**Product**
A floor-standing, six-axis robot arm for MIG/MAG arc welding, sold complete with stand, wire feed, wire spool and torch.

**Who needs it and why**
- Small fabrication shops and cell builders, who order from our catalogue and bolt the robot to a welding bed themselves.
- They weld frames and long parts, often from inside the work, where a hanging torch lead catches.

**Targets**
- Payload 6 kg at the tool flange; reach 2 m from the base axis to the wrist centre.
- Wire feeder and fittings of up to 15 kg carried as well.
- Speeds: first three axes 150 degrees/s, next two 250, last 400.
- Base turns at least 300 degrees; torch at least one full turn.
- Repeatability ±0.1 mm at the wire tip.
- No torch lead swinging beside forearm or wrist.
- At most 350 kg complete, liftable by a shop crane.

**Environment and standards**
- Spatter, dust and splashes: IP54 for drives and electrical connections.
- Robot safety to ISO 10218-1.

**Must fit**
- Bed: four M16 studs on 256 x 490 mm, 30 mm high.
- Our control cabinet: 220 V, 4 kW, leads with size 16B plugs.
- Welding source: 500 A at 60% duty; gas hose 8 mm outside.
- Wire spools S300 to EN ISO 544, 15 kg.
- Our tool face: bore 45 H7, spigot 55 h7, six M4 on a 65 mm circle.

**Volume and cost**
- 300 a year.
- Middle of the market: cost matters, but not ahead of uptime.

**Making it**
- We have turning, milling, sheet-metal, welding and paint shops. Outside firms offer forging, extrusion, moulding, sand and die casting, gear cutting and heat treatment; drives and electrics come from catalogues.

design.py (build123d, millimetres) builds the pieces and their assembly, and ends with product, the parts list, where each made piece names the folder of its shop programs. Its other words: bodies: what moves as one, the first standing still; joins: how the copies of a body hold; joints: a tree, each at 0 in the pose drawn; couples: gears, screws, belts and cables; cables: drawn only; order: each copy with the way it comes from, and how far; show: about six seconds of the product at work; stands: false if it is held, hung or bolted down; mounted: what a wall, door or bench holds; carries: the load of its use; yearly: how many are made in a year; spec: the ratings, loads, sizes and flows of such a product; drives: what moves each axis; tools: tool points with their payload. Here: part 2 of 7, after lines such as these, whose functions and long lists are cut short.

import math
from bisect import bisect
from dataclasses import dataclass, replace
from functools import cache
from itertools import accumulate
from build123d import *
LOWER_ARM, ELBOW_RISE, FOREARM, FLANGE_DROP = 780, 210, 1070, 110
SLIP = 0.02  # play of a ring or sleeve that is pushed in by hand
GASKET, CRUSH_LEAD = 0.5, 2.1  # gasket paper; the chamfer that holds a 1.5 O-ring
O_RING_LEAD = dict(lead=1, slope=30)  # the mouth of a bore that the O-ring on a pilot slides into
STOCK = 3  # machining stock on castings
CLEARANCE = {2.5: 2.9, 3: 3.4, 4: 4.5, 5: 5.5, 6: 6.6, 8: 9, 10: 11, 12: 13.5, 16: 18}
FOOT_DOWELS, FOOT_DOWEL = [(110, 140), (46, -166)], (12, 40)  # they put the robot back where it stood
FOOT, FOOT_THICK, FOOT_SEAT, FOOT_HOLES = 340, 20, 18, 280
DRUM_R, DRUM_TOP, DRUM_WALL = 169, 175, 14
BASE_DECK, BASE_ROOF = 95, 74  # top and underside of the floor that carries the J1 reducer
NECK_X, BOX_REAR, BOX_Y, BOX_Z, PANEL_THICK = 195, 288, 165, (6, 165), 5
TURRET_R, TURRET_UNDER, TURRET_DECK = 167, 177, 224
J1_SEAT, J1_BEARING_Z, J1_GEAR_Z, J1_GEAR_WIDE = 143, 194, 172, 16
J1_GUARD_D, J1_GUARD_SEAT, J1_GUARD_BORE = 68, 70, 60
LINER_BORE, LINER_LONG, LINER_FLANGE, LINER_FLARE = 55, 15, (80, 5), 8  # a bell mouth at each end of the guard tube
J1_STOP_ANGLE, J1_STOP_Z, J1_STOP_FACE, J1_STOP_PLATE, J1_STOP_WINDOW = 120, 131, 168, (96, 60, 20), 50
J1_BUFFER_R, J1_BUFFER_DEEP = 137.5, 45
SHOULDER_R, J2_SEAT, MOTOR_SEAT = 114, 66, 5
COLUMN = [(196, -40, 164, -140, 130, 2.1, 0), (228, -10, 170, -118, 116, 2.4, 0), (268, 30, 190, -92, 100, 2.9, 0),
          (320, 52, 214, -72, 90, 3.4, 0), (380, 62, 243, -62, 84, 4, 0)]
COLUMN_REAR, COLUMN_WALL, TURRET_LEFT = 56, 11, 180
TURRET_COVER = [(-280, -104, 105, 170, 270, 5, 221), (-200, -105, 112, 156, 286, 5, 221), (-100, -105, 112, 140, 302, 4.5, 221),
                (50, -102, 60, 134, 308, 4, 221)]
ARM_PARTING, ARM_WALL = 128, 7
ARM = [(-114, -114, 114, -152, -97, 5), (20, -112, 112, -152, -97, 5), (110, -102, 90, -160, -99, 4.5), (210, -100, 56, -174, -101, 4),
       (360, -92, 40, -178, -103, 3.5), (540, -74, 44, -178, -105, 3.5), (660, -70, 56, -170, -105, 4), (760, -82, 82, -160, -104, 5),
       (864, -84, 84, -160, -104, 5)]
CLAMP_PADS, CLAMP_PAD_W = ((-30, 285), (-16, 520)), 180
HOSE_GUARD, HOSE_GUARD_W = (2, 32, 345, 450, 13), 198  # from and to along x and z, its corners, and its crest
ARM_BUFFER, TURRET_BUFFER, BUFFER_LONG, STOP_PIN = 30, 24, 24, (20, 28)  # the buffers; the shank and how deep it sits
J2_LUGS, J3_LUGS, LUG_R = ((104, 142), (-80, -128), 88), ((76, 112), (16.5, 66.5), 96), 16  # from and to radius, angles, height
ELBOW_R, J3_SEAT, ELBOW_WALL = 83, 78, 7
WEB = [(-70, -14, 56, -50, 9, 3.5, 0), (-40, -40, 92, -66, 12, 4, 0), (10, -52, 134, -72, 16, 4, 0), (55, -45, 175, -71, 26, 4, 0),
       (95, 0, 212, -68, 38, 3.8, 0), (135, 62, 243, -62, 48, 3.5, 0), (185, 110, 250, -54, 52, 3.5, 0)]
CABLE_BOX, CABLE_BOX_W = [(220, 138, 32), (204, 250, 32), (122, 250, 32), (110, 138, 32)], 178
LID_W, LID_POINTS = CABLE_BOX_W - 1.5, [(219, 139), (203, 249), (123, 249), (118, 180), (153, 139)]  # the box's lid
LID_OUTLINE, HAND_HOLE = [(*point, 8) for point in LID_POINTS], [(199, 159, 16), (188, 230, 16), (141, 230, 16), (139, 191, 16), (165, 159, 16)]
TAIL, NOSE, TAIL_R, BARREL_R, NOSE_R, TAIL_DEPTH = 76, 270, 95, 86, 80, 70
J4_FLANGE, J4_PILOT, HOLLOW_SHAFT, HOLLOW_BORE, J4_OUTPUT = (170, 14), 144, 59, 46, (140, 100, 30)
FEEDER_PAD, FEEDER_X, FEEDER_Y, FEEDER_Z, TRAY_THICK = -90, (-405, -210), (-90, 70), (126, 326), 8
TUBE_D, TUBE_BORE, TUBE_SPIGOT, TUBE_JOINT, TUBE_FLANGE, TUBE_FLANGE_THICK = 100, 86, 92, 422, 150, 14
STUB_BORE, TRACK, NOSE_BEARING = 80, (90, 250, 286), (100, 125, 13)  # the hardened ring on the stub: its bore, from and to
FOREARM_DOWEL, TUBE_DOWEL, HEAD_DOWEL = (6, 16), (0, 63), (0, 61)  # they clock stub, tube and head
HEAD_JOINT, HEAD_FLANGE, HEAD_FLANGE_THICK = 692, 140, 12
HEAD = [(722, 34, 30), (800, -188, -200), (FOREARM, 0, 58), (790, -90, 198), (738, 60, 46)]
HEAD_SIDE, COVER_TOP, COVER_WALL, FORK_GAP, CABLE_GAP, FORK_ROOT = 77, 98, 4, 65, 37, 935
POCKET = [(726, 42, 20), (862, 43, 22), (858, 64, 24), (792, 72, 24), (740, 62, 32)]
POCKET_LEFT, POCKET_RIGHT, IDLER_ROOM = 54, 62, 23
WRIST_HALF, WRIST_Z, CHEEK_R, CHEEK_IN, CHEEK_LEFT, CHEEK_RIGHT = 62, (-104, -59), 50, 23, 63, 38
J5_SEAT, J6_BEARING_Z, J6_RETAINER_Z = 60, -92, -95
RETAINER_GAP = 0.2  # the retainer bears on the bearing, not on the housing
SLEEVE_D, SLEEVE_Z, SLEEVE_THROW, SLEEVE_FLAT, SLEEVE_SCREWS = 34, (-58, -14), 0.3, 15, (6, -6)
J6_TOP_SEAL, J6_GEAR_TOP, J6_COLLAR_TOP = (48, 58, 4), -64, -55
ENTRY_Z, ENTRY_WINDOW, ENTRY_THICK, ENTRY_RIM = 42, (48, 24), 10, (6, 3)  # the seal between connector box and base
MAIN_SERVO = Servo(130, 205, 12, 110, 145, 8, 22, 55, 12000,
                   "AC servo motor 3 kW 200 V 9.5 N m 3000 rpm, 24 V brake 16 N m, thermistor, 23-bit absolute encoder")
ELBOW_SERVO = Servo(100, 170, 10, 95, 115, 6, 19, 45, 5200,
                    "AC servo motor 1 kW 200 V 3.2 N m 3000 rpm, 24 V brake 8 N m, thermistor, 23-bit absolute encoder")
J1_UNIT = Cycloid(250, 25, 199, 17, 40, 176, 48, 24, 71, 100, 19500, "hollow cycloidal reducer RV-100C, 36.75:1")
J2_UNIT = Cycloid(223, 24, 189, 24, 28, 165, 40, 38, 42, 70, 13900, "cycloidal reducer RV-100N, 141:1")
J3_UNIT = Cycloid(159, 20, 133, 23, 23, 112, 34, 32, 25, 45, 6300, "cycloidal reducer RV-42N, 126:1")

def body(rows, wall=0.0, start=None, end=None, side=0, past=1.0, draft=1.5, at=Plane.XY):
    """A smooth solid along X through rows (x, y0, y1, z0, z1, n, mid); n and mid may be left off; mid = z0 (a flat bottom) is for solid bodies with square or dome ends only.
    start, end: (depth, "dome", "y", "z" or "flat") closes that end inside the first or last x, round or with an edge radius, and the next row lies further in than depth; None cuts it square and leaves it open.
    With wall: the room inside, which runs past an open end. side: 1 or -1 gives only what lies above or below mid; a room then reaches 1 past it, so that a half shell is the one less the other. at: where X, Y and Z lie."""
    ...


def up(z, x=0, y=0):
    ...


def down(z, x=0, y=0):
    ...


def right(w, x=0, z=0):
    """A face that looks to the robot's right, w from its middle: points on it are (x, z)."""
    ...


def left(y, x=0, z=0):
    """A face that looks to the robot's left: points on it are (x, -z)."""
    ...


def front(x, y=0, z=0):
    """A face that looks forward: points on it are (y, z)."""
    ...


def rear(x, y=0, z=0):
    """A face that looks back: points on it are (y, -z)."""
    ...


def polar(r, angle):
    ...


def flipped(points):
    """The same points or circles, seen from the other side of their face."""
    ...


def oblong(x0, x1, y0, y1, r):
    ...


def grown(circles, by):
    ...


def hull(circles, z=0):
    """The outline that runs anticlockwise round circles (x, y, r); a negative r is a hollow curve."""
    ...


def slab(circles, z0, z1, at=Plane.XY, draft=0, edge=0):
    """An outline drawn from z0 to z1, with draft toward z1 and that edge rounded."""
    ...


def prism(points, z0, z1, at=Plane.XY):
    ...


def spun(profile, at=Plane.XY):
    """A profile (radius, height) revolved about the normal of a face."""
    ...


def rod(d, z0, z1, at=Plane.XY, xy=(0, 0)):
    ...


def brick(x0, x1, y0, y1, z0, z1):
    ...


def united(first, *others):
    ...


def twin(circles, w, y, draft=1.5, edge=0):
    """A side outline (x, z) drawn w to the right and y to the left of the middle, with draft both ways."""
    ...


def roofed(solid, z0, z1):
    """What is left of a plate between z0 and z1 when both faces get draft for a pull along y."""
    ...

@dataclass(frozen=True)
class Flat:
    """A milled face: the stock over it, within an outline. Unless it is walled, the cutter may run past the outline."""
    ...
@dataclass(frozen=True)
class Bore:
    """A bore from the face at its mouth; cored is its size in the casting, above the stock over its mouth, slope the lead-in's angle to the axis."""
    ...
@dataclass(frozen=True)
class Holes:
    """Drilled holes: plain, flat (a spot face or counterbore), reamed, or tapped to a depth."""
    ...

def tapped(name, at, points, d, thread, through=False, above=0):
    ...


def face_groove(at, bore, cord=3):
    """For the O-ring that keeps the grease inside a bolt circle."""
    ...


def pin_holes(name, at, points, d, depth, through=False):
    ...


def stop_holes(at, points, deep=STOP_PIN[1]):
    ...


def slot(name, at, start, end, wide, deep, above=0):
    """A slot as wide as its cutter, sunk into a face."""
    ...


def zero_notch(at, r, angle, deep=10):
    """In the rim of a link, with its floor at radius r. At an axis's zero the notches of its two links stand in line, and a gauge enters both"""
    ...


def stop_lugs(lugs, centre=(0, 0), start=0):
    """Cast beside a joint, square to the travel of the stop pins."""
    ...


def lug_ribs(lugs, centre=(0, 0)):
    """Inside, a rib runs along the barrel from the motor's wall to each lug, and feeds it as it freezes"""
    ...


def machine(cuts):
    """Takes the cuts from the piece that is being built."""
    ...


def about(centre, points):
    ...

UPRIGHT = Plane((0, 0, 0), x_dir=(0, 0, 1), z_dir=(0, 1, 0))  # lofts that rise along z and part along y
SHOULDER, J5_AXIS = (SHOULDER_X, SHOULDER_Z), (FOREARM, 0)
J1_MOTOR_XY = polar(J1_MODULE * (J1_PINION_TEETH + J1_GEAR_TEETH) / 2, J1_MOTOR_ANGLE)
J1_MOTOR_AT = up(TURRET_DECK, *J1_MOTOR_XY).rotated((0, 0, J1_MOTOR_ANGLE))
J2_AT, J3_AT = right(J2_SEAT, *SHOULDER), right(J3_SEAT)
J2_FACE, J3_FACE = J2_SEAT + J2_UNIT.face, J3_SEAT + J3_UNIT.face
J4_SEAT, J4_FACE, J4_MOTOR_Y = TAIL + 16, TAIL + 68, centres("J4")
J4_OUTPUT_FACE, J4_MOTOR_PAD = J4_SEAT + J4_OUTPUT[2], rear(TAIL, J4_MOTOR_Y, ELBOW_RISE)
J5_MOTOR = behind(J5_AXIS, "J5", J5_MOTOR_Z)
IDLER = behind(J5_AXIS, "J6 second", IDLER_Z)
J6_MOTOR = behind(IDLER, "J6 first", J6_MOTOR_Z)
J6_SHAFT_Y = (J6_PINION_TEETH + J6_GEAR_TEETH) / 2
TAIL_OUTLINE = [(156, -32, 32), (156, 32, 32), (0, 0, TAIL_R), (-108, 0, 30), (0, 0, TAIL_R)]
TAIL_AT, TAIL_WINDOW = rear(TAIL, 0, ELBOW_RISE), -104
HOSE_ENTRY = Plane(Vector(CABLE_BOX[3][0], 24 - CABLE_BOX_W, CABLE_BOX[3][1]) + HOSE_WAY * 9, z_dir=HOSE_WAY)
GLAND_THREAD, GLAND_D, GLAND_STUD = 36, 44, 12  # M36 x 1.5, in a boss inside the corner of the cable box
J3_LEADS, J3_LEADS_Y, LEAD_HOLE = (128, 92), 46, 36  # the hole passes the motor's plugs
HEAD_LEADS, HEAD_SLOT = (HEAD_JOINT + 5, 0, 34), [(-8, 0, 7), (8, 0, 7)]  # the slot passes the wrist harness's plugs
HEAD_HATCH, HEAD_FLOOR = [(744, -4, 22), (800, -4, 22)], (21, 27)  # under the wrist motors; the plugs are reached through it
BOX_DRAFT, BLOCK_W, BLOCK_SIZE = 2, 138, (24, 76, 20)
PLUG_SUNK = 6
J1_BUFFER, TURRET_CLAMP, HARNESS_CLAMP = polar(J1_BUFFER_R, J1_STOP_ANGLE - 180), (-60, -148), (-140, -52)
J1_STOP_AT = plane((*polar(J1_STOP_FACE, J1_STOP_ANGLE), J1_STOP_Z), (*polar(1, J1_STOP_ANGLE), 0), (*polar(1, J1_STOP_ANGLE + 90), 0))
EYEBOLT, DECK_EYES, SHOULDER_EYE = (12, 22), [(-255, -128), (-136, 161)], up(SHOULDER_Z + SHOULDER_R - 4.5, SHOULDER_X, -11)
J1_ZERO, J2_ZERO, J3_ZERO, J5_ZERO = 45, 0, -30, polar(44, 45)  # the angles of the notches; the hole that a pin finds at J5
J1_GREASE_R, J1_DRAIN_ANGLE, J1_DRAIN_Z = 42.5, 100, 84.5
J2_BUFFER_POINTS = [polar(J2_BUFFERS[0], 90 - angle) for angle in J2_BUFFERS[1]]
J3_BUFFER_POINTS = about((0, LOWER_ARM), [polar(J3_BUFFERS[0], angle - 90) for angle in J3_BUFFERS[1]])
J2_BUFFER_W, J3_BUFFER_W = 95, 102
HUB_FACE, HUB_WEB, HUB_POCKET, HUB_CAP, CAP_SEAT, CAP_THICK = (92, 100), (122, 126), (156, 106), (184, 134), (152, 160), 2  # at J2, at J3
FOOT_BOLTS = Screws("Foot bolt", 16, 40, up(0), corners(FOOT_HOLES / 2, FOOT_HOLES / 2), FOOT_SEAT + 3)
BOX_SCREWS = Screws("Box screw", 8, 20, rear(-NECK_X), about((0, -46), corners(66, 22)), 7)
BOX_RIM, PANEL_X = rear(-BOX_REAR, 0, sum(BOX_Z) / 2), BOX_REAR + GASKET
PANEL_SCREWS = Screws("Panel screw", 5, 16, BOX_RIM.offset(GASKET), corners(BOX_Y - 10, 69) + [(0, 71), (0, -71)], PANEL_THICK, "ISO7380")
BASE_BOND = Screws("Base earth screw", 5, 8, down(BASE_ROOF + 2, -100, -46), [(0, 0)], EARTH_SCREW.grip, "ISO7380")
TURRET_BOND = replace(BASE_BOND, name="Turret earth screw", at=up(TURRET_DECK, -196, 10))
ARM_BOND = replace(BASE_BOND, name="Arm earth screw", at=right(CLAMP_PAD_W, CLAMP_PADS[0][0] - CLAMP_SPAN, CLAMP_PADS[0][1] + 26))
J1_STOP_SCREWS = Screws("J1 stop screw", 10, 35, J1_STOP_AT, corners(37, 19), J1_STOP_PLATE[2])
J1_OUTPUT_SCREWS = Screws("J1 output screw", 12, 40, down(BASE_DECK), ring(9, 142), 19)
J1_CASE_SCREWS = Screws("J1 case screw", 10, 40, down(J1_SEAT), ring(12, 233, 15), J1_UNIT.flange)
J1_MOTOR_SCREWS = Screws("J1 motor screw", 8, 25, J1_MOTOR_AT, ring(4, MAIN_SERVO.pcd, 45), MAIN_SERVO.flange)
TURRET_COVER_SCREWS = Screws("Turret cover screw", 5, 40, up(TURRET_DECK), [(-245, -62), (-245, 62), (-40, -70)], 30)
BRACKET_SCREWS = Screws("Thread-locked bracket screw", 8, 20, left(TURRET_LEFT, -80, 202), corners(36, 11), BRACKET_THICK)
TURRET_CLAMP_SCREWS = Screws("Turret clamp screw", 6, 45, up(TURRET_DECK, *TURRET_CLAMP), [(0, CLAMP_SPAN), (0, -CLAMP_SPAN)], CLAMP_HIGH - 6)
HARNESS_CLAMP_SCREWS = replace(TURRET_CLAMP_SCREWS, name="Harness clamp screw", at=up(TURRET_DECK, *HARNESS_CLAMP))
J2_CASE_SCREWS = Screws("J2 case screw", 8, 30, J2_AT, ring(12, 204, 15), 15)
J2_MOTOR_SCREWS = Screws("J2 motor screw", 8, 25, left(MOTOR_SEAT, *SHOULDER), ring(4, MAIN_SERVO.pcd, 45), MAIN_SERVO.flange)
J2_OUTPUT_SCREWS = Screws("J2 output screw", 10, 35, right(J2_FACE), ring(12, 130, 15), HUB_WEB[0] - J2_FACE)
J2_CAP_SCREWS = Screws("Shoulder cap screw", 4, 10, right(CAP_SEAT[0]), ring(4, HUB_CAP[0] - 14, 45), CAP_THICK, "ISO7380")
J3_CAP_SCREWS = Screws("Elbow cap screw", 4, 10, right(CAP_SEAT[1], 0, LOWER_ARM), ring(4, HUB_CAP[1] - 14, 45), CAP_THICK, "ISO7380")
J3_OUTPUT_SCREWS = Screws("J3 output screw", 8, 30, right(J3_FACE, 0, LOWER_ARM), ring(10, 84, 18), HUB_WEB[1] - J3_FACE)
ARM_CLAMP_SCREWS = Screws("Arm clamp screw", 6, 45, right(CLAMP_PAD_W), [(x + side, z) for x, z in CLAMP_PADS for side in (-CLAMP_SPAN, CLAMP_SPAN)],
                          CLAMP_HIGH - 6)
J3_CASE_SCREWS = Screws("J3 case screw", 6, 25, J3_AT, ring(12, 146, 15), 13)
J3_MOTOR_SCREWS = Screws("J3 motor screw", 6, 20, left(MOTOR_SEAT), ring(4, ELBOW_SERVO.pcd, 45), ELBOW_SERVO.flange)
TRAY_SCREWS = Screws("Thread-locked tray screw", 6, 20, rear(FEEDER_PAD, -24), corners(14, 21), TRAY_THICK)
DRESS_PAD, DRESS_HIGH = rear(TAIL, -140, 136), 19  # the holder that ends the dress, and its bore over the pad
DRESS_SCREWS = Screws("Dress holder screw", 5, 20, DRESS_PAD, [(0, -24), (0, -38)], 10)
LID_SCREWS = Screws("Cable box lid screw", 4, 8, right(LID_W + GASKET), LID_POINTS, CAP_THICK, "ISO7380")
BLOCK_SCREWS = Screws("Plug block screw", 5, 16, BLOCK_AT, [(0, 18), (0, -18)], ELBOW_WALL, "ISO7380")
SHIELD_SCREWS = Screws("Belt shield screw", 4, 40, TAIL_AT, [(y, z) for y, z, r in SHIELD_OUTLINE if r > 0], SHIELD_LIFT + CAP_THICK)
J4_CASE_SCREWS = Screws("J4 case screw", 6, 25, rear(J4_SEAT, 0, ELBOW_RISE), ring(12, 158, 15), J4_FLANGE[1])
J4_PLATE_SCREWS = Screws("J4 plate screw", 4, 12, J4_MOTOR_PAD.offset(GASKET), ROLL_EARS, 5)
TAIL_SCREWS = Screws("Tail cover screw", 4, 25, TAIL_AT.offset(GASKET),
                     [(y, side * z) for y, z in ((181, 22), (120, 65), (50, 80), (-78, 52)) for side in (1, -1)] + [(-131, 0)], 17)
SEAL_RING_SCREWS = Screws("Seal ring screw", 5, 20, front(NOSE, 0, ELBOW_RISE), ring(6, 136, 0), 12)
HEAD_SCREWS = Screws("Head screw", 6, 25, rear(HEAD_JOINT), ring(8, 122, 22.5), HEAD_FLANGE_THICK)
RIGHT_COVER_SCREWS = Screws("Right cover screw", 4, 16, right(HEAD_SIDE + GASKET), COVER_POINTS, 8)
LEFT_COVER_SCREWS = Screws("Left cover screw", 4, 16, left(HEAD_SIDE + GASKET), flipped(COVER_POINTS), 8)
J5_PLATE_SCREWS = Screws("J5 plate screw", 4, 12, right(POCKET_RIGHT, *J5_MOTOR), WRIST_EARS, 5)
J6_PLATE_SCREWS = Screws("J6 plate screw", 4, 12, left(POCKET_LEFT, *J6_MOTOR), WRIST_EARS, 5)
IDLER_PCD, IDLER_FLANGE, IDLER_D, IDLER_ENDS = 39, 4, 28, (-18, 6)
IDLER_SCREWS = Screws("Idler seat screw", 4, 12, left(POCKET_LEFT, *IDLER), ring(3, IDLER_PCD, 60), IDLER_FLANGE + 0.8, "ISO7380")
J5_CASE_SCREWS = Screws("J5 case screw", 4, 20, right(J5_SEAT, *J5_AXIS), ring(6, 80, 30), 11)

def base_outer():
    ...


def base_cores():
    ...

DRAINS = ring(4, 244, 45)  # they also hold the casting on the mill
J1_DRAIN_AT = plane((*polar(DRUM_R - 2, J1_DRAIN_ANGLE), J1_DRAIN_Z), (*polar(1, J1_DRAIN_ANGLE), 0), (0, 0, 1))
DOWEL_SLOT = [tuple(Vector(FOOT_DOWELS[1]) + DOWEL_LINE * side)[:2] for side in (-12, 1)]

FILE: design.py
BASE_CUTS = [
    Holes("drain", up(BASE_DECK), DRAINS, 7, BASE_DECK - BASE_ROOF + 1, through=True),
    Flat("foot", down(0), oblong(-NECK_X - 12, FOOT / 2 + 12, -FOOT / 2 - 12, FOOT / 2 + 12, 10)),
    Bore("guard tube collar", down(BASE_ROOF + 2), 80, 0, 60, fit=False, above=4),
    *J1_OUTPUT_SCREWS.passes(sunk=4, beyond=1),
    Flat("rim", up(DRUM_TOP), [(0, 0, DRUM_R + 2)], island=280),
    Flat("reducer boss", up(BASE_DECK + 4), [(0, 0, 104)], walled=True),
    Bore("J1 reducer seat", up(BASE_DECK + 4), J1_UNIT.output, 4, 60),
    Bore("guard tube seat", up(BASE_DECK), J1_GUARD_SEAT, BASE_DECK - BASE_ROOF, 60),
    face_groove(up(BASE_DECK), J1_UNIT.face_seal),
    Flat("grease groove", up(BASE_DECK - 3), [(0, 0, J1_GREASE_R + 4.5)], 3, walled=True, island=2 * J1_GREASE_R - 9),
    Holes("grease way", up(BASE_DECK), [polar(J1_GREASE_R, J1_DRAIN_ANGLE)], 8, BASE_DECK - J1_DRAIN_Z),
    Holes("grease drain", J1_DRAIN_AT, [(0, 0)], 12, DRUM_R - 2 - J1_GREASE_R, thread=16, above=3, point=118),
    zero_notch(up(DRUM_TOP), DRUM_R - 8, J1_ZERO),
    pin_holes("dowel", down(0), flipped(FOOT_DOWELS[:1]), FOOT_DOWEL[0], FOOT_THICK, through=True),
    slot("dowel slot", down(0), *flipped(DOWEL_SLOT), FOOT_DOWEL[0], FOOT_THICK + 2),
    Bore("earth face", BASE_BOND.at, 38, 0, fit=False, above=4), BASE_BOND.threads(),
    *replace(FOOT_BOLTS, grip=FOOT_SEAT).passes(sunk=4, beyond=1),
    Flat("box face", BOX_SCREWS.at, oblong(-100, 100, -94, 6, 4), STOCK + 3),
    BOX_SCREWS.threads(),
    Flat("stop face", J1_STOP_AT, oblong(-62, 62, -32, 44, 2), STOCK + 3),
    Holes("stop window", J1_STOP_AT, [(0, 0)], J1_STOP_WINDOW, 19, through=True), J1_STOP_SCREWS.threads(through=23),
]


def make_base():
    """Foot and drum; the carrier of the J1 reducer is screwed to its floor from below."""
    with BuildPart() as base:
        add(base_outer())
        add(base_cores(), mode=Mode.SUBTRACT)
        machine(BASE_CUTS)
    return base.part


BOX_OUTLINE = oblong(-BOX_Y, BOX_Y, -(BOX_Z[1] - BOX_Z[0]) / 2, (BOX_Z[1] - BOX_Z[0]) / 2, 14)


@cache
def box_outer():
    return slab(BOX_OUTLINE, STOCK, NECK_X - BOX_REAR - STOCK, BOX_RIM, draft=1.2, edge=7)


@cache
def box_cores():
    deep = NECK_X - BOX_REAR + 9
    room = slab(grown(BOX_OUTLINE, -5), STOCK + 1, deep, BOX_RIM, draft=1.5, edge=4)
    posts = [slab(oblong(x - 8, x + 8, *sorted((y - math.copysign(8, y), 1.3 * y)), 6), deep - 2, STOCK + 2, BOX_RIM, draft=1)
             for x, y in PANEL_SCREWS.points]
    return [room.cut(*posts).solid()]


def entry_outline(rim=0):
    y, z = ENTRY_WINDOW
    return grown(oblong(-y, y, -z, z, 6), rim)


BOX_CUTS = [
    Flat("rim", BOX_RIM, grown(BOX_OUTLINE, 2)),
    PANEL_SCREWS.threads(BOX_RIM),
    BOX_SCREWS.passes(sunk=3)[0],
    Flat("seat", front(-NECK_X, 0, sum(BOX_Z) / 2), BOX_OUTLINE),
    Flat("cable window", front(-NECK_X - 11, 0, ENTRY_Z), entry_outline(), 11, walled=True),
    Flat("recess for the seal's rim", front(-NECK_X - ENTRY_RIM[1], 0, ENTRY_Z), entry_outline(ENTRY_RIM[0]), ENTRY_RIM[1], walled=True),
    Holes("Box screw", front(-NECK_X), flipped(BOX_SCREWS.points), CLEARANCE[8], 10, through=True),
]


def make_connector_box():
    """Holds the sockets and the battery board behind the base."""
    with BuildPart() as box:
        add(box_outer())
        add(box_cores(), mode=Mode.SUBTRACT)
        machine(BOX_CUTS)
    return box.part


# ---------------------------------------------------------------- turret
TURRET_PLAN = [(0, 0, TURRET_R), (-42, 150, 34), (-120, 150, 34), (-245, 85, 38), (-248, 0, 38), (-245, -112, 38), (TURRET_CLAMP[0], -160, 34)]
DECK_FRONT, COLUMN_WINDOW = 20, (128, 285)
# The shelf behind the gear room is hollow from below, out to its rim and round the boss of the lifting thread
SHELF_ROOM = [(-188, -138, 10), (-184, 0, 10), (-188, 126, 10), (-254, 92, 10), (-260, 0, 10), (-257, -98, 10), (-250, -128, -20), (-218, -133, 10)]


def ahead_of(x, z):
    """All that lies ahead of x and over z, with draft for a pull along y."""
    return prism([(x - 4, 200), (x, 0), (x - 4, -200), (400, -200), (400, 200)], z, 400)


@cache
def turret_outer():
    plan = slab(TURRET_PLAN, 150, 250)
    under = TURRET_UNDER - STOCK - 3
    disc = roofed(plan, under, 210)
    shelf = roofed(plan, 190, TURRET_DECK - 2) - ahead_of(COLUMN_REAR + 9, 0)
    deck = roofed(plan, 195, TURRET_DECK + STOCK + 3) - ahead_of(DECK_FRONT, 0)
    skirt = roofed(slab([(*J1_BUFFER, 13.5), (0, 0, 129), (*J1_MOTOR_XY, 38.5), (0, 0, 129)], 120, 190), J1_SEAT - STOCK - 2, 200)
    behind_column = prism([(COLUMN_REAR + 4, 200), (-200, 200), (-200, -200), (COLUMN_REAR + 4, -200), (COLUMN_REAR, 0)], 205, 400)
    column = roofed(body(COLUMN, end=(10, "flat"), at=UPRIGHT) - behind_column, 100, COLUMN[-1][0] - 0.2)
    barrel = spun([(0, -MOTOR_SEAT - STOCK), (SHOULDER_R - 1, -MOTOR_SEAT - STOCK, 5), (SHOULDER_R, 0), (SHOULDER_R - 1.5, J2_SEAT + STOCK),
                   (0, J2_SEAT + STOCK)], right(0, *SHOULDER))
    collar = slab([(*COLUMN_WINDOW, 40)], -60, -108, right(0), draft=2, edge=3)
    return united(disc, shelf, deck, skirt, column, barrel, collar, *stop_lugs(J2_LUGS, SHOULDER))


@cache
def turret_cores():
    gear_room = spun([(0, J1_SEAT - 40), (96.5, J1_SEAT - 40), (96.5, J1_SEAT + 19), (92, J1_SEAT + 24), (92, J1_BEARING_Z - 2, 4),
                      (33, J1_BEARING_Z - 2, 4),
                      (33, TURRET_DECK + 35), (0, TURRET_DECK + 35)])
    reducer_room = spun([(0, -40), (50, -40), (51, 22, 4), (90, 22, 5), (91, J2_SEAT + STOCK), (90, J2_SEAT + 35), (0, J2_SEAT + 35)],
                        right(0, *SHOULDER))
    hollow = body(COLUMN, COLUMN_WALL, end=(14, "flat"), at=UPRIGHT) & brick(COLUMN_REAR + COLUMN_WALL + 2, 300, -200, 200, 214, 400)
    hollow -= rod(2 * SHOULDER_R - 8, -18, 120, right(0, *SHOULDER))
    hollow = hollow.cut(*stop_lugs(J2_LUGS, SHOULDER, 44), *lug_ribs(J2_LUGS, SHOULDER))
    window = slab([(*COLUMN_WINDOW, 30)], 0, -135, right(0), draft=2)
    posts = [rod(22, 204, 220, xy=point) for point in TURRET_COVER_SCREWS.points[:2]]
    shelf_room = roofed(slab(SHELF_ROOM, 130, TURRET_DECK - 12, edge=7), 140, 300).cut(*posts).solid()
    top_print = slab([(0, 0, 36), (*J1_MOTOR_XY, 31), (J1_MOTOR_XY[0], 0, 32)], TURRET_DECK + STOCK, TURRET_DECK + 40)
    wings = united(slab(grown(TURRET_PLAN, -28), 186, 202), rod(236, J1_GEAR_Z - 2, 202)) & brick(-162, DECK_FRONT + 10, -200, 200, 0, 300)
    gear_room = united(gear_room, (wings - rod(124, J1_BEARING_Z - 2, 300)).solid(), rod(56, J1_GEAR_Z - 1, TURRET_DECK + 10, xy=J1_MOTOR_XY),
                       top_print)
    return [gear_room, reducer_room, united(hollow.solid(), window), shelf_room]


def grease_ways(at, points, depth):
    return [Holes("grease way", at, points, 6.8, depth, through=True, above=6), tapped("grease way", at, points, 8, 14, above=6)]


J1_PLUGS = [(-14, -72), (0, 122)]  # a vent under the cover, and the fill beside it
J1_LEVEL_AT = right(164, 15, 193)  # the level plug of the gear room
# J2 and J3 are filled at the motor's face, by the plug that lies lower; the old grease leaves through the reducer, at the hub of the lower arm
J2_PLUGS, J3_PLUGS = [(-26, -78), (80, 0)], [(0, 59.5), (-59.5, 0)]
SHELF_DRAINS = [(-222, 36), (-222, -36)]
TURRET_CUTS = [
    Flat("J1 reducer face", down(J1_SEAT), [(0, 0, 152)], STOCK + 3, walled=True, island=180),
    Flat("rim of the base", down(TURRET_UNDER), [(0, 0, DRUM_R + 3)], STOCK + 4, walled=True, island=302),
    Bore("J1 reducer seat", down(J1_SEAT), J1_UNIT.pilot, 19, 192, **O_RING_LEAD),
    Bore("bearing boss", down(J1_BEARING_Z), 112, 0, 66, fit=False, above=4),
    Bore("gear bearing seat", down(J1_BEARING_Z), 100 + SLIP, 10.5, 66, lead=1),
    Bore("bearing relief", down(J1_BEARING_Z + 10), 92, 2, 66, fit=False),
    Bore("seal seat", down(J1_BEARING_Z + 12), 85, 8, 66),
    Bore("guard tube way", down(J1_BEARING_Z + 20), 72, 18, 66, fit=False),
    J1_CASE_SCREWS.threads(),
    stop_holes(down(J1_SEAT), flipped([J1_BUFFER]), J1_BUFFER_DEEP),
    zero_notch(down(TURRET_UNDER), DRUM_R - 8, -J1_ZERO),
    Flat("deck", up(TURRET_DECK), oblong(-296, DECK_FRONT + 2, -204, 194, 10), STOCK + 4, walled=True),
    Bore("liner seat", up(TURRET_DECK), *LINER_FLANGE, 72, lead=0),
    Bore("J1 motor seat", J1_MOTOR_AT, MAIN_SERVO.pilot, 7, 54, lead=CRUSH_LEAD),
    Bore("pinion room", J1_MOTOR_AT.offset(-7), 64, 49, fit=False),
    J1_MOTOR_SCREWS.threads(), TURRET_COVER_SCREWS.threads(), TURRET_CLAMP_SCREWS.threads(),
    HARNESS_CLAMP_SCREWS.threads(), TURRET_BOND.threads(), tapped("lifting thread", up(TURRET_DECK), DECK_EYES, *EYEBOLT),
    Holes("recess", up(TURRET_DECK), J1_PLUGS + SHELF_DRAINS, 14, PLUG_SUNK, above=8, point=118),
    Holes("drain", up(TURRET_DECK), SHELF_DRAINS, 7, 14, through=True),
    *grease_ways(up(TURRET_DECK - PLUG_SUNK), J1_PLUGS, 18), Holes("recess", J1_LEVEL_AT, [(0, 0)], 14, 0, above=10, point=118),
    *grease_ways(J1_LEVEL_AT, [(0, 0)], 30),
    Flat("J2 reducer face", J2_AT, [(0, 0, SHOULDER_R + 1)], J2_LUGS[2] - J2_SEAT, walled=True, island=170),
    zero_notch(J2_AT, SHOULDER_R - 6, J2_ZERO),
    Bore("J2 reducer seat", J2_AT, J2_UNIT.pilot, J2_UNIT.pilot_long + 2, 180, **O_RING_LEAD),
    J2_CASE_SCREWS.threads(),
    Flat("J2 motor face", J2_MOTOR_SCREWS.at, oblong(-70, 70, -70, 68, 10), walled=True),
    Bore("J2 motor seat", J2_MOTOR_SCREWS.at, MAIN_SERVO.pilot, 29, 99, lead=CRUSH_LEAD),
    J2_MOTOR_SCREWS.threads(),
    *grease_ways(J2_MOTOR_SCREWS.at, J2_PLUGS, 29),
    Flat("eyebolt seat", SHOULDER_EYE, oblong(-40, 40, -18, 24, 2), STOCK + 2), tapped("shoulder lifting thread", SHOULDER_EYE, [(0, 0)], *EYEBOLT),
    Flat("bracket face", BRACKET_SCREWS.at, oblong(-80, 80, -32, 32, 4), STOCK + 2),
    BRACKET_SCREWS.threads(),
]


def make_turret():
    """Turns on the J1 reducer; its deck carries the J1 motor, its column the J2 drive."""
    with BuildPart() as turret:
        add(turret_outer())
        add(turret_cores(), mode=Mode.SUBTRACT)
        machine(TURRET_CUTS)
    return turret.part


COVER_ENDS = dict(start=(16, "flat"), end=(16, "flat"), side=1)
HOSE_NOTCH, J2_LEADS, J2_LEADS_TOP = (-233, -166), (16, 16), 304


def between_ends(wall):
    """Draft for the cover's flat ends."""
    (rear_x, *_, parting), front_x = TURRET_COVER[0], TURRET_COVER[-1][0]
    return slab(oblong(rear_x + wall + 0.2, front_x - wall - 0.2, -200, 200, 10), parting - 5, 330, draft=1.2)


@cache
def turret_cover_outer():
    return (body(TURRET_COVER, **COVER_ENDS) & between_ends(0)).solid()


@cache
def turret_cover_cores():
    posts = [slab([(x, y, 10)], 320, 210, draft=1) for x, y in TURRET_COVER_SCREWS.points]
    return [(body(TURRET_COVER, 5, **COVER_ENDS) & between_ends(5)).cut(*posts).solid()]


TURRET_COVER_CUTS = [
    Flat("rim", down(TURRET_DECK), oblong(-284, 54, -116, 109, 4)),
    *TURRET_COVER_SCREWS.passes(sunk=56, beyond=1),
    Flat("motor notch", J1_MOTOR_AT.offset(-0.5), oblong(-68, 130, -90, 100, 12), 90, walled=True),
    Bore("J2 leads", up(J2_LEADS_TOP, *J2_LEADS), LEAD_HOLE, 14, fit=False, above=8),
    Flat("hose notch", right(70), oblong(*HOSE_NOTCH, TURRET_DECK - 20, TURRET_DECK + 42, 18), 38, walled=True),
]


def make_turret_cover():
    """Covers the harness where it leaves the J1 guard tube."""
    with BuildPart() as cover:
        add(turret_cover_outer())
        add(turret_cover_cores(), mode=Mode.SUBTRACT)
        machine(TURRET_COVER_CUTS)
    return cover.part


# ---------------------------------------------------------------- lower arm
ARM_ROWS = [(*row, -ARM_PARTING) for row in ARM]
ARM_WINDOWS = [(-22, 215), (-12, 595)]
# These holes hold the casting on the machine's table, and then take ties for a customer's own leads
TIE_ANCHORS = [point for window in ARM_WINDOWS for point in about(window, [(0, -22), (0, 22)])]
HUBS = ((0, 109), (LOWER_ARM, 79))  # height, radius
BUFFER_SEATS, BUFFER_BOSS = ((J2_BUFFER_POINTS, J2_BUFFER_W), (J3_BUFFER_POINTS, J3_BUFFER_W)), ARM_BUFFER / 2 + 4
GREASE_OUTLETS = [right(w, 0, z) for w, (z, _) in zip(HUB_WEB, HUBS)]  # under the caps
PAD_TOPS = (44, 17)  # the lower pad also carries the earth bond


@cache
def lower_arm_outer():
    parting = right(ARM_PARTING)
    parts, pockets = [], []
    for k, ((z, r), unit, face) in enumerate(zip(HUBS, (J2_UNIT, J3_UNIT), (J2_FACE, J3_FACE))):
        parts.append(slab([(0, z, r)], 0, HUB_FACE[k] - STOCK - ARM_PARTING, parting, draft=2))
        parts.append(slab([(0, z, HUB_CAP[k] / 2 + 8)], 0, CAP_SEAT[k] + CAP_THICK + 1 - ARM_PARTING, parting, draft=4, edge=3))
        pockets.append(slab([(0, z, HUB_POCKET[k] / 2 - STOCK)], 50, 1, parting, draft=2, edge=5))
        pockets.append(slab([(0, z, unit.output / 2 - STOCK)], -60, face - STOCK - ARM_PARTING, parting, draft=2, edge=5))
    for points, w in BUFFER_SEATS:
        parts += [slab([(*point, BUFFER_BOSS)], 0, w - STOCK - ARM_PARTING, parting, draft=2) for point in points]
        parts.append(slab([(*points[1], BUFFER_BOSS)], 0, 16, parting, draft=2, edge=8))
    parts += [slab(oblong(x - 45, x + 45, z - 17, z + top, 10), 0, CLAMP_PAD_W + STOCK - ARM_PARTING, parting, draft=2, edge=2)
              for (x, z), top in zip(CLAMP_PADS, PAD_TOPS)]
    parts.append(slab(oblong(*HOSE_GUARD), 0, HOSE_GUARD_W - ARM_PARTING, parting, draft=3, edge=6))
    return united(body(ARM_ROWS, start=(HUBS[0][1] + 5, "z"), end=(HUBS[1][1] + 5, "z"), at=UPRIGHT), *parts).cut(*pockets).solid()


@cache
def lower_arm_cores():
    hollow = body(ARM_ROWS[1:-1], ARM_WALL, at=UPRIGHT) & brick(-150, 150, -200, -50, 70, LOWER_ARM - 50)
    bosses = [rod(20, CLAMP_PAD_W - 22, CLAMP_PAD_W, right(0), point) for point in ARM_CLAMP_SCREWS.points]
    bosses.append(rod(16, -16, 0, ARM_BOND.at))
    bosses += [rod(2 * r - 2, 50, 200, right(0), (0, z)) for z, r in HUBS]
    # A rib ties the boss of each stop pin to its hub, and feeds it as the iron freezes
    bosses += [slab([(*point, BUFFER_BOSS - 2), (0, z, BUFFER_BOSS / 2)], 50, w + 37, right(0))
               for (points, w), (z, _) in zip(BUFFER_SEATS, HUBS) for point in points]
    in_guard = slab(grown(oblong(*HOSE_GUARD), -ARM_WALL), 0, HOSE_GUARD_W - ARM_WALL - ARM_PARTING, right(ARM_PARTING), draft=3, edge=2.5)
    windows = [slab([(x, z - 22, 24), (x, z + 22, 24)], ARM_PARTING, 70, right(0), draft=2) for x, z in ARM_WINDOWS]
    return [united(hollow.cut(*bosses).solid(), in_guard, *windows)]


LOWER_ARM_CUTS = [
    Flat("J2 hub face", left(-HUB_FACE[0]), [(0, 0, HUBS[0][1] + 2)], island=150),
    Bore("J2 case room", left(-HUB_FACE[0]), J2_UNIT.pilot + 3, 4, 150, fit=False),
    Bore("J2 output seat", left(-HUB_FACE[0] - 4), J2_UNIT.output, J2_FACE - HUB_FACE[0] - 4),
    Flat("J3 hub face", left(-HUB_FACE[1], 0, LOWER_ARM), [(0, 0, HUBS[1][1] + 2)], walled=True, island=98),
    Bore("J3 case room", left(-HUB_FACE[1], 0, LOWER_ARM), J3_UNIT.pilot + 3, 3, 98, fit=False),
    Bore("J3 output seat", left(-HUB_FACE[1] - 3, 0, LOWER_ARM), J3_UNIT.output, J3_FACE - HUB_FACE[1] - 3),
    face_groove(left(-J2_FACE), J2_UNIT.face_seal), face_groove(left(-J3_FACE, 0, LOWER_ARM), J3_UNIT.face_seal),
    *[cut for points, w in BUFFER_SEATS
      for cut in (*[Flat("buffer seat", left(-w, *point), [(0, 0, BUFFER_BOSS + 4)], STOCK + 4, walled=True) for point in points],
                  replace(stop_holes(left(-w), flipped(points)), point=118))],
    zero_notch(left(-HUB_FACE[0]), HUBS[0][1] - 6, -J2_ZERO), zero_notch(left(-HUB_FACE[1], 0, LOWER_ARM), HUBS[1][1] - 6, -J3_ZERO),
    *[cut for k, (z, r) in enumerate(HUBS)
      for cut in (Bore("cap seat", right(CAP_SEAT[k], 0, z), HUB_CAP[k] + 1, 0, HUB_POCKET[k] - 10, fit=False, above=8),
                  Bore("screw pocket", right(CAP_SEAT[k], 0, z), HUB_POCKET[k], CAP_SEAT[k] - HUB_WEB[k], fit=False))],
    *J2_OUTPUT_SCREWS.passes(beyond=1), *J3_OUTPUT_SCREWS.passes(beyond=1), J2_CAP_SCREWS.threads(), J3_CAP_SCREWS.threads(),
    *[Flat("clamp pad", right(CLAMP_PAD_W), oblong(x - 52, x + 52, z - 24, z + top + 7, 10), walled=True)
      for (x, z), top in zip(CLAMP_PADS, PAD_TOPS)],
    ARM_CLAMP_SCREWS.threads(), ARM_BOND.threads(),
    *[tapped("grease outlet", at, [(0, 0)], 8, web - face, through=True) for at, web, face in zip(GREASE_OUTLETS, HUB_WEB, (J2_FACE, J3_FACE))],
    Holes("cable tie anchor", right(CLAMP_PAD_W), TIE_ANCHORS, 7, 20, through=True),
]


def make_lower_arm():
    """Hollow and bowed backward; each hub is screwed to a reducer's output."""
    with BuildPart() as arm:
        add(lower_arm_outer())
        add(lower_arm_cores(), mode=Mode.SUBTRACT)
        machine(LOWER_ARM_CUTS)
    return arm.part


# ---------------------------------------------------------------- elbow
J4_AXIS = front(0, 0, ELBOW_RISE)
MOTOR_LOBE, MOTOR_LOBE_Y = oblong(TAIL + 2, 222, ELBOW_RISE - 59, ELBOW_RISE + 59, 26), 175


@cache
def elbow_outer():
    barrel = spun([(0, -MOTOR_SEAT - STOCK), (ELBOW_R - 1, -MOTOR_SEAT - STOCK, 4), (ELBOW_R, 0), (ELBOW_R - 2, J3_SEAT + STOCK),
                   (0, J3_SEAT + STOCK)], right(0))
    roll_barrel = spun([(0, TAIL + 4), (TAIL_R - 1, TAIL + 4), (BARREL_R, 190, 300), (NOSE_R, NOSE + STOCK), (0, NOSE + STOCK + 2)], J4_AXIS)
    cable_box = slab(CABLE_BOX, 0, CABLE_BOX_W, right(0), draft=BOX_DRAFT, edge=24)
    box_back = slab(CABLE_BOX, 0, -50, right(0), draft=4, edge=26)
    lobe = slab(MOTOR_LOBE, 0, -MOTOR_LOBE_Y, right(0), draft=1.5, edge=20)
    tail_flange = slab(TAIL_OUTLINE, TAIL - 10, TAIL + 26,
                       J4_AXIS) & prism([(TAIL - 2, 200), (TAIL - 6, 0), (TAIL - 2, -200), (TAIL + 18, -200), (TAIL + 22, 0), (TAIL + 18, 200)], 0,
                                        400)
    feeder_pad = twin(oblong(FEEDER_PAD - STOCK - 1, -60, -33, 33, 6), 50, 6)
    lead_boss = slab([(*J3_LEADS, LEAD_HOLE / 2 + 7)], -20, -J3_LEADS_Y, right(0), draft=2, edge=3)
    dress_pad = slab(oblong(TAIL - 4.5, TAIL + 26, 150, 190, 4), 50, 154, right(0), draft=1.2, edge=2)
    return united(barrel, body(WEB, at=UPRIGHT), roll_barrel, cable_box, box_back, lobe, tail_flange.solid(), feeder_pad, lead_boss, dress_pad,
                  *stop_lugs(J3_LUGS))


@cache
def elbow_cores():
    reducer_room = spun([(0, -38), (42.5, -38), (43.5, 20, 4), (63, 20, 4), (64, J3_SEAT + STOCK), (63, J3_SEAT + 33), (0, J3_SEAT + 33)], right(0))
    inset = ELBOW_WALL + 30 * math.tan(math.radians(BOX_DRAFT))
    box_room = slab(grown(CABLE_BOX, -inset), 30, CABLE_BOX_W - ELBOW_WALL, right(0), draft=BOX_DRAFT, edge=17)
    lobe_room = slab(grown(MOTOR_LOBE, -ELBOW_WALL), 0, ELBOW_WALL - MOTOR_LOBE_Y, right(0), draft=1.5, edge=13)
    web_room = body(WEB[1:], ELBOW_WALL + 1, at=UPRIGHT)
    keep = [rod(2 * ELBOW_R, -100, 100, right(0)), rod(J4_FLANGE[0] + 6, 0, J4_SEAT + 24, J4_AXIS), slab(grown(TAIL_OUTLINE, 9), 0, TAIL + 14, J4_AXIS),
            *stop_lugs(J3_LUGS, start=46), *lug_ribs(J3_LUGS), rod(GLAND_D + 10, -GLAND_STUD, 20, HOSE_ENTRY),
            slab([(*point, 7) for point in DRESS_SCREWS.points], 0, -20, DRESS_PAD)]
    rooms = [max(room.cut(*keep).solids(), key=lambda solid: solid.volume) for room in (box_room, lobe_room, web_room)]
    flange_r, seat_r = J4_FLANGE[0] / 2 - 4, J4_PILOT / 2 - STOCK
    roll_room = spun([(0, TAIL - 40), (flange_r - 1, TAIL - 42), (flange_r, J4_SEAT - STOCK), (seat_r, J4_SEAT - STOCK), (seat_r, J4_SEAT + 24),
                      (83.5, J4_SEAT + 26, 5), (78.5, 190), (74, NOSE - 26, 5), (55, NOSE - 24), (54, NOSE + 38), (0, NOSE + 40)], J4_AXIS)
    tail_relief = rod(2 * TAIL_R - 2, TAIL - 56, TAIL - STOCK, J4_AXIS) & brick(0, TAIL, -50, 40, 0, ELBOW_RISE)  # in the web, under the tail cover
    return [reducer_room, united(roll_room, tail_relief.solid(), *rooms)]


NOSE_SEAT = 4 + NOSE_BEARING[2] + 0.4  # the seal ring's spigot, the bearing, and its float
ROLL_WINDOW = oblong(-33, 33, -35, 35, 6)

ELBOW_CUTS = [
    Flat("J3 reducer face", J3_AT, [(0, 0, ELBOW_R + 1)], J3_LUGS[2] - J3_SEAT, walled=True, island=120),
    zero_notch(J3_AT, ELBOW_R - 6, J3_ZERO),
    Flat("lid face", right(LID_W), grown(CABLE_BOX, -16), CABLE_BOX_W - LID_W + 1),
    Flat("hand hole", right(CABLE_BOX_W - ELBOW_WALL - 1), HAND_HOLE, ELBOW_WALL, walled=True),
    LID_SCREWS.threads(right(LID_W), through=ELBOW_WALL),
    Bore("J3 reducer seat", J3_AT, J3_UNIT.pilot, J3_UNIT.pilot_long + 2, 126, **O_RING_LEAD),
    J3_CASE_SCREWS.threads(),
    Flat("J3 motor face", J3_MOTOR_SCREWS.at, oblong(-53, 53, -53, 53, 10), 26, walled=True),
    Bore("J3 motor seat", J3_MOTOR_SCREWS.at, ELBOW_SERVO.pilot, 27, 84, lead=CRUSH_LEAD),
    J3_MOTOR_SCREWS.threads(),
    *grease_ways(J3_MOTOR_SCREWS.at, J3_PLUGS, 29),
    Bore("J3 leads", left(J3_LEADS_Y, *J3_LEADS), LEAD_HOLE, 25, fit=False, above=1),
    Flat("tail face", TAIL_AT, grown(TAIL_OUTLINE, 2), 58, walled=True),
    Bore("J4 flange room", TAIL_AT, J4_FLANGE[0] + 1, J4_SEAT - TAIL, J4_PILOT - 10, fit=False),
    Bore("J4 reducer seat", J4_CASE_SCREWS.at, J4_PILOT, 27, J4_PILOT - 10),
    Flat("J4 motor window", J4_MOTOR_PAD.offset(-16), ROLL_WINDOW, 16, walled=True),
    Holes("wrist leads", TAIL_AT, [(TAIL_WINDOW, 0)], 24, 22, through=True),
    J4_CASE_SCREWS.threads(), J4_PLATE_SCREWS.threads(J4_MOTOR_PAD), TAIL_SCREWS.threads(TAIL_AT), SHIELD_SCREWS.threads(),
    Flat("dress pad", DRESS_PAD, oblong(-24, 100, -66, -4, 10), STOCK + 2, walled=True), DRESS_SCREWS.threads(),
    Flat("feeder pad", TRAY_SCREWS.at, oblong(-30, 34, -37, 37, 4), STOCK + 2),
    TRAY_SCREWS.threads(),
    Flat("nose", SEAL_RING_SCREWS.at, [(0, 0, NOSE_R + 3)], STOCK + 3),
    Bore("nose bearing seat", SEAL_RING_SCREWS.at, NOSE_BEARING[1] + SLIP, NOSE_SEAT, 108),
    Bore("stub way", SEAL_RING_SCREWS.at.offset(-NOSE_SEAT), 116, 9, 108, fit=False),
    SEAL_RING_SCREWS.threads(),
    *BLOCK_SCREWS.passes(beyond=1),
    Bore("gland seat", HOSE_ENTRY, GLAND_D + 1, 0, fit=False, above=18),
    tapped("hose entry", HOSE_ENTRY, [(0, 0)], GLAND_THREAD, GLAND_STUD + 1, through=True),
]


def make_elbow_housing():
    """Holds the J3 and J4 drives, with the cable box on its right and the J4 motor on its left."""
    with BuildPart() as elbow:
        add(elbow_outer())
        add(elbow_cores(), mode=Mode.SUBTRACT)
        machine(ELBOW_CUTS)
    return elbow.part


# ---------------------------------------------------------------- cast covers with a scallop at each screw
COVER_STOCK, SCALLOP = 4, 6


def scallops(outline, screws, r):
    """A notch round each screw, open to the rim."""
    rim = hull(outline)
    ways = [(rim.closest_points(Vertex(x, y, 0))[0] - Vector(x, y)).normalized() * 12 for x, y in screws.points]
    return [[(x, y, r), (round(x + way.X, 1), round(y + way.Y, 1), r)] for (x, y), way in zip(screws.points, ways)]


def cover_outer(outline, depth, edge, screws):
    floor = screws.grip + 2
    notches = [slab(notch, floor, depth + 1, draft=-1.5) for notch in scallops(outline, screws, SCALLOP)]
    return slab(outline, -COVER_STOCK, depth, draft=3, edge=edge).cut(*notches).solid()


def cover_room(outline, depth, edge, screws):
    posts = [slab(notch, -COVER_STOCK - 2, depth, draft=-1.5) for notch in scallops(outline, screws, SCALLOP + COVER_WALL - 0.8)]
    return slab(grown(outline, -COVER_WALL), -COVER_STOCK - 1, depth - COVER_WALL, draft=3, edge=edge - COVER_WALL).cut(*posts).solid()


def cover_cuts(outline, depth, edge, screws):
    seats = [Flat("screw seat", up(screws.grip), notch, 2, walled=True) for notch in scallops(outline, screws, SCALLOP - 0.9)]
    return [Flat("rim", down(0), flipped(grown(outline, 8)), COVER_STOCK + 0.5), *seats, *screws.passes(up(0))]


TAIL_COVER = (TAIL_OUTLINE, TAIL_DEPTH, 16, TAIL_SCREWS)
RIGHT_COVER = (grown(HEAD, -1.2), COVER_TOP - HEAD_SIDE, 13, RIGHT_COVER_SCREWS)
LEFT_COVER = (flipped(RIGHT_COVER[0]), *RIGHT_COVER[1:3], LEFT_COVER_SCREWS)
GROMMET_HOLE = 40
TAIL_COVER_CUTS = [*cover_cuts(*TAIL_COVER), Bore("grommet hole", up(TAIL_DEPTH), GROMMET_HOLE, COVER_WALL + 1, fit=False, above=1)]


def make_tail_cover():
    with BuildPart() as cover:
        add(cover_outer(*TAIL_COVER))
        add(cover_room(*TAIL_COVER), mode=Mode.SUBTRACT)
        machine(TAIL_COVER_CUTS)
    return cover.part


@cache
def make_right_cover():
    with BuildPart() as cover:
        add(cover_outer(*RIGHT_COVER))
        add(cover_room(*RIGHT_COVER), mode=Mode.SUBTRACT)
        machine(cover_cuts(*RIGHT_COVER))
    return cover.part


def make_left_cover():
    with BuildPart() as cover:
        add(make_right_cover())
        mirror(about=Plane.XZ, mode=Mode.REPLACE)
    return cover.part


# ---------------------------------------------------------------- forearm head
@cache
def head_outer():
    sides = twin(HEAD, HEAD_SIDE + STOCK, HEAD_SIDE + STOCK, draft=1.1)
    neck = spun([(0, HEAD_JOINT - 9), (HEAD_FLANGE / 2, HEAD_JOINT - 9), (HEAD_FLANGE / 2 + 2, 850), (0, 852)], front(0))
    neck &= prism([(HEAD_JOINT - 1, 150), (HEAD_JOINT - 4, 0), (HEAD_JOINT - 1, -150), (900, -150), (900, 150)], -100, 100)
    pockets = [slab(grown(POCKET, -1), HEAD_SIDE + 5, POCKET_RIGHT + STOCK, right(0), draft=2),
               slab(grown(POCKET, -1), -HEAD_SIDE - 5, -POCKET_LEFT - STOCK, right(0), draft=2)]
    return united(sides, neck.solid()).cut(*pockets).solid()


@cache
def head_cores():
    fork = twin(oblong(FORK_ROOT, FOREARM + 90, -90, 110, 8), FORK_GAP, FORK_GAP, edge=6)
    hub = slab([(*J5_AXIS, 56)], FORK_GAP + 1, CHEEK_RIGHT + 2, right(0), draft=1.5, edge=2)
    slot = twin([(846, -80, 10), (FORK_ROOT + 20, -80, 10), (FORK_ROOT + 20, 120, 10), (926, 120, 10), (846, 20, 10)], CABLE_GAP, CABLE_GAP, edge=8)
    slot -= slab([(*IDLER, IDLER_D / 2 + 5.5)], -CABLE_GAP - 3, IDLER_ROOM + 4 - POCKET_LEFT, right(0), draft=2, edge=3)
    mouth = twin([(716, -88, 5), (880, -88, 5), (880, -9, 5), (846, -2, 5)], 82, 82)
    funnel = spun([(0, HEAD_JOINT - 42), (41, HEAD_JOINT - 40), (42, HEAD_JOINT + 20), (61, HEAD_JOINT + 48, 20), (63, 860), (0, 860)],
                  front(0)) & brick(600, 900, -80, 80, -80, 3)
    channel = twin(oblong(HEAD_JOINT - 38, 860, -12, HEAD_FLOOR[0], 6), CABLE_GAP - 1, CABLE_GAP - 1, edge=5)
    motor_room = twin([(722, 35, 8), (822, 35, 8), (836, 66, 10), (830, 83, 10), (790, 87, 12), (740, 66, 26)], 47, 45, edge=5)
    windows = [slab(oblong(x - 17, x + 17, z - 17, z + 17, 6), 0, way * 105, right(0), draft=1.5) for (x, z), way in ((J5_MOTOR, 1), (J6_MOTOR, -1))]
    seats = twin([(*J5_AXIS, 29)], 105, 105)
    hatch = slab(HEAD_HATCH, HEAD_FLOOR[0] - 2, HEAD_FLOOR[1] + 2)
    return [united((fork - hub).solid(), seats, slot.solid(), mouth, funnel.solid(), channel, hatch, motor_room, *windows)]


MOTOR_WINDOW = oblong(-23, 24, -25, 25, 5)
HEAD_CUTS = [
    Flat("right side", right(HEAD_SIDE), grown(HEAD, 2)),
    Flat("right pocket", right(POCKET_RIGHT), POCKET, HEAD_SIDE - POCKET_RIGHT, walled=True),
    Flat("J5 motor window", J5_PLATE_SCREWS.at.offset(-17), MOTOR_WINDOW, 17, walled=True),
    Flat("finger window", right(POCKET_RIGHT - 18), oblong(722, 760, 32, 80, 10), 18, walled=True),
    Bore("J5 flange room", right(HEAD_SIDE, *J5_AXIS), 91, HEAD_SIDE - J5_SEAT, 52),
    Bore("J5 reducer seat", J5_CASE_SCREWS.at, 70, J5_SEAT - CHEEK_RIGHT, 52),
    J5_CASE_SCREWS.threads(), J5_PLATE_SCREWS.threads(), RIGHT_COVER_SCREWS.threads(right(HEAD_SIDE)),
    Flat("left side", left(HEAD_SIDE), flipped(grown(HEAD, 2))),
    Flat("left pocket", left(POCKET_LEFT), flipped(POCKET), HEAD_SIDE - POCKET_LEFT, walled=True),
    Flat("J6 motor window", J6_PLATE_SCREWS.at.offset(-11), MOTOR_WINDOW, 11, walled=True),
    Bore("idler room", IDLER_SCREWS.at, IDLER_D + 2, IDLER_ROOM, fit=False),
    Bore("support bearing seat", left(HEAD_SIDE, *J5_AXIS), 65, HEAD_SIDE - FORK_GAP + 1, 52),
    pin_holes("zero hole", left(HEAD_SIDE, *J5_AXIS), flipped([J5_ZERO]), 6, HEAD_SIDE - FORK_GAP + 1, through=True),
    *[tapped(screws.name, screws.at, screws.points, 4, 12) for screws in (J6_PLATE_SCREWS, IDLER_SCREWS)], LEFT_COVER_SCREWS.threads(left(HEAD_SIDE)),
    Flat("tube face", HEAD_SCREWS.at, [(0, 0, HEAD_FLANGE / 2 + 2)], STOCK + 3, walled=True),
    Bore("tube seat", HEAD_SCREWS.at, TUBE_SPIGOT, 5),
    Flat("motor leads", rear(*HEAD_LEADS).offset(-24), HEAD_SLOT, 24, walled=True),
    pin_holes("dowel", HEAD_SCREWS.at, flipped([HEAD_DOWEL]), FOREARM_DOWEL[0], FOREARM_DOWEL[1] / 2 + 1),
    HEAD_SCREWS.threads(),
]


def make_forearm_head():
    """The fork that carries the wrist; both wrist motors lie across its top, and the torch cable rises through its slot."""
    with BuildPart() as head:
        add(head_outer())
        add(head_cores(), mode=Mode.SUBTRACT)
        machine(HEAD_CUTS)
    return head.part


# ---------------------------------------------------------------- wrist body
CHEEK = [(CHEEK_R - 4, WRIST_Z[1] - 12, 8), (0, 0, CHEEK_R), (4 - CHEEK_R, WRIST_Z[1] - 12, 8)]


@cache
def wrist_outer():
    a = WRIST_HALF - 32
    plan = [(a, -a, 32), (a + 0.8, 0, 32), (a, a, 32), (-a, a, 32), (-a - 0.8, 0, 32), (-a, -a, 32)]
    housing = roofed(slab(plan, -120, -50), WRIST_Z[0] - STOCK - 1, WRIST_Z[1])
    return united(housing, twin(CHEEK, CHEEK_RIGHT + STOCK, CHEEK_LEFT + STOCK, edge=5))


@cache
def wrist_cores():
    slot = twin(oblong(-85, 85, WRIST_Z[1] + 0.5, 80, 6), CHEEK_IN, CHEEK_IN, edge=3) - rod(64, WRIST_Z[1] - 5, J6_COLLAR_TOP)
    gear_room = spun([(0, WRIST_Z[0] - 30), (54, WRIST_Z[0] - 30), (54, J6_RETAINER_Z - STOCK), (41, J6_RETAINER_Z - STOCK), (41, -83), (34, -80),
                      (34, -68, 3), (20, -68), (20, -40), (0, -40)])
    shaft_print = slab([(0, 0, 14), (0, J6_SHAFT_Y, 13)], 30, CHEEK_R + 30) - twin(CHEEK, CHEEK_RIGHT + STOCK, CHEEK_LEFT + STOCK)
    return [united(slot.solid(), gear_room, shaft_print.solid(), rod(26, -13, CHEEK_R + 10, xy=(0, J6_SHAFT_Y)))]


SLEEVE_AT, SLEEVE_MIDDLE, RETAINER_LEAD = up(0, -SLEEVE_THROW, J6_SHAFT_Y), sum(SLEEVE_Z) / 2, CRUSH_LEAD - RETAINER_GAP
SLEEVE_SCREW_AT, SLEEVE_SCREW_LONG = rear(-SLEEVE_FLAT, J6_SHAFT_Y, SLEEVE_MIDDLE), 10
J6_PLUGS = [front(40, 50, 22), rear(2 - WRIST_HALF, 0, -72)]  # grease fill over the bevel gears
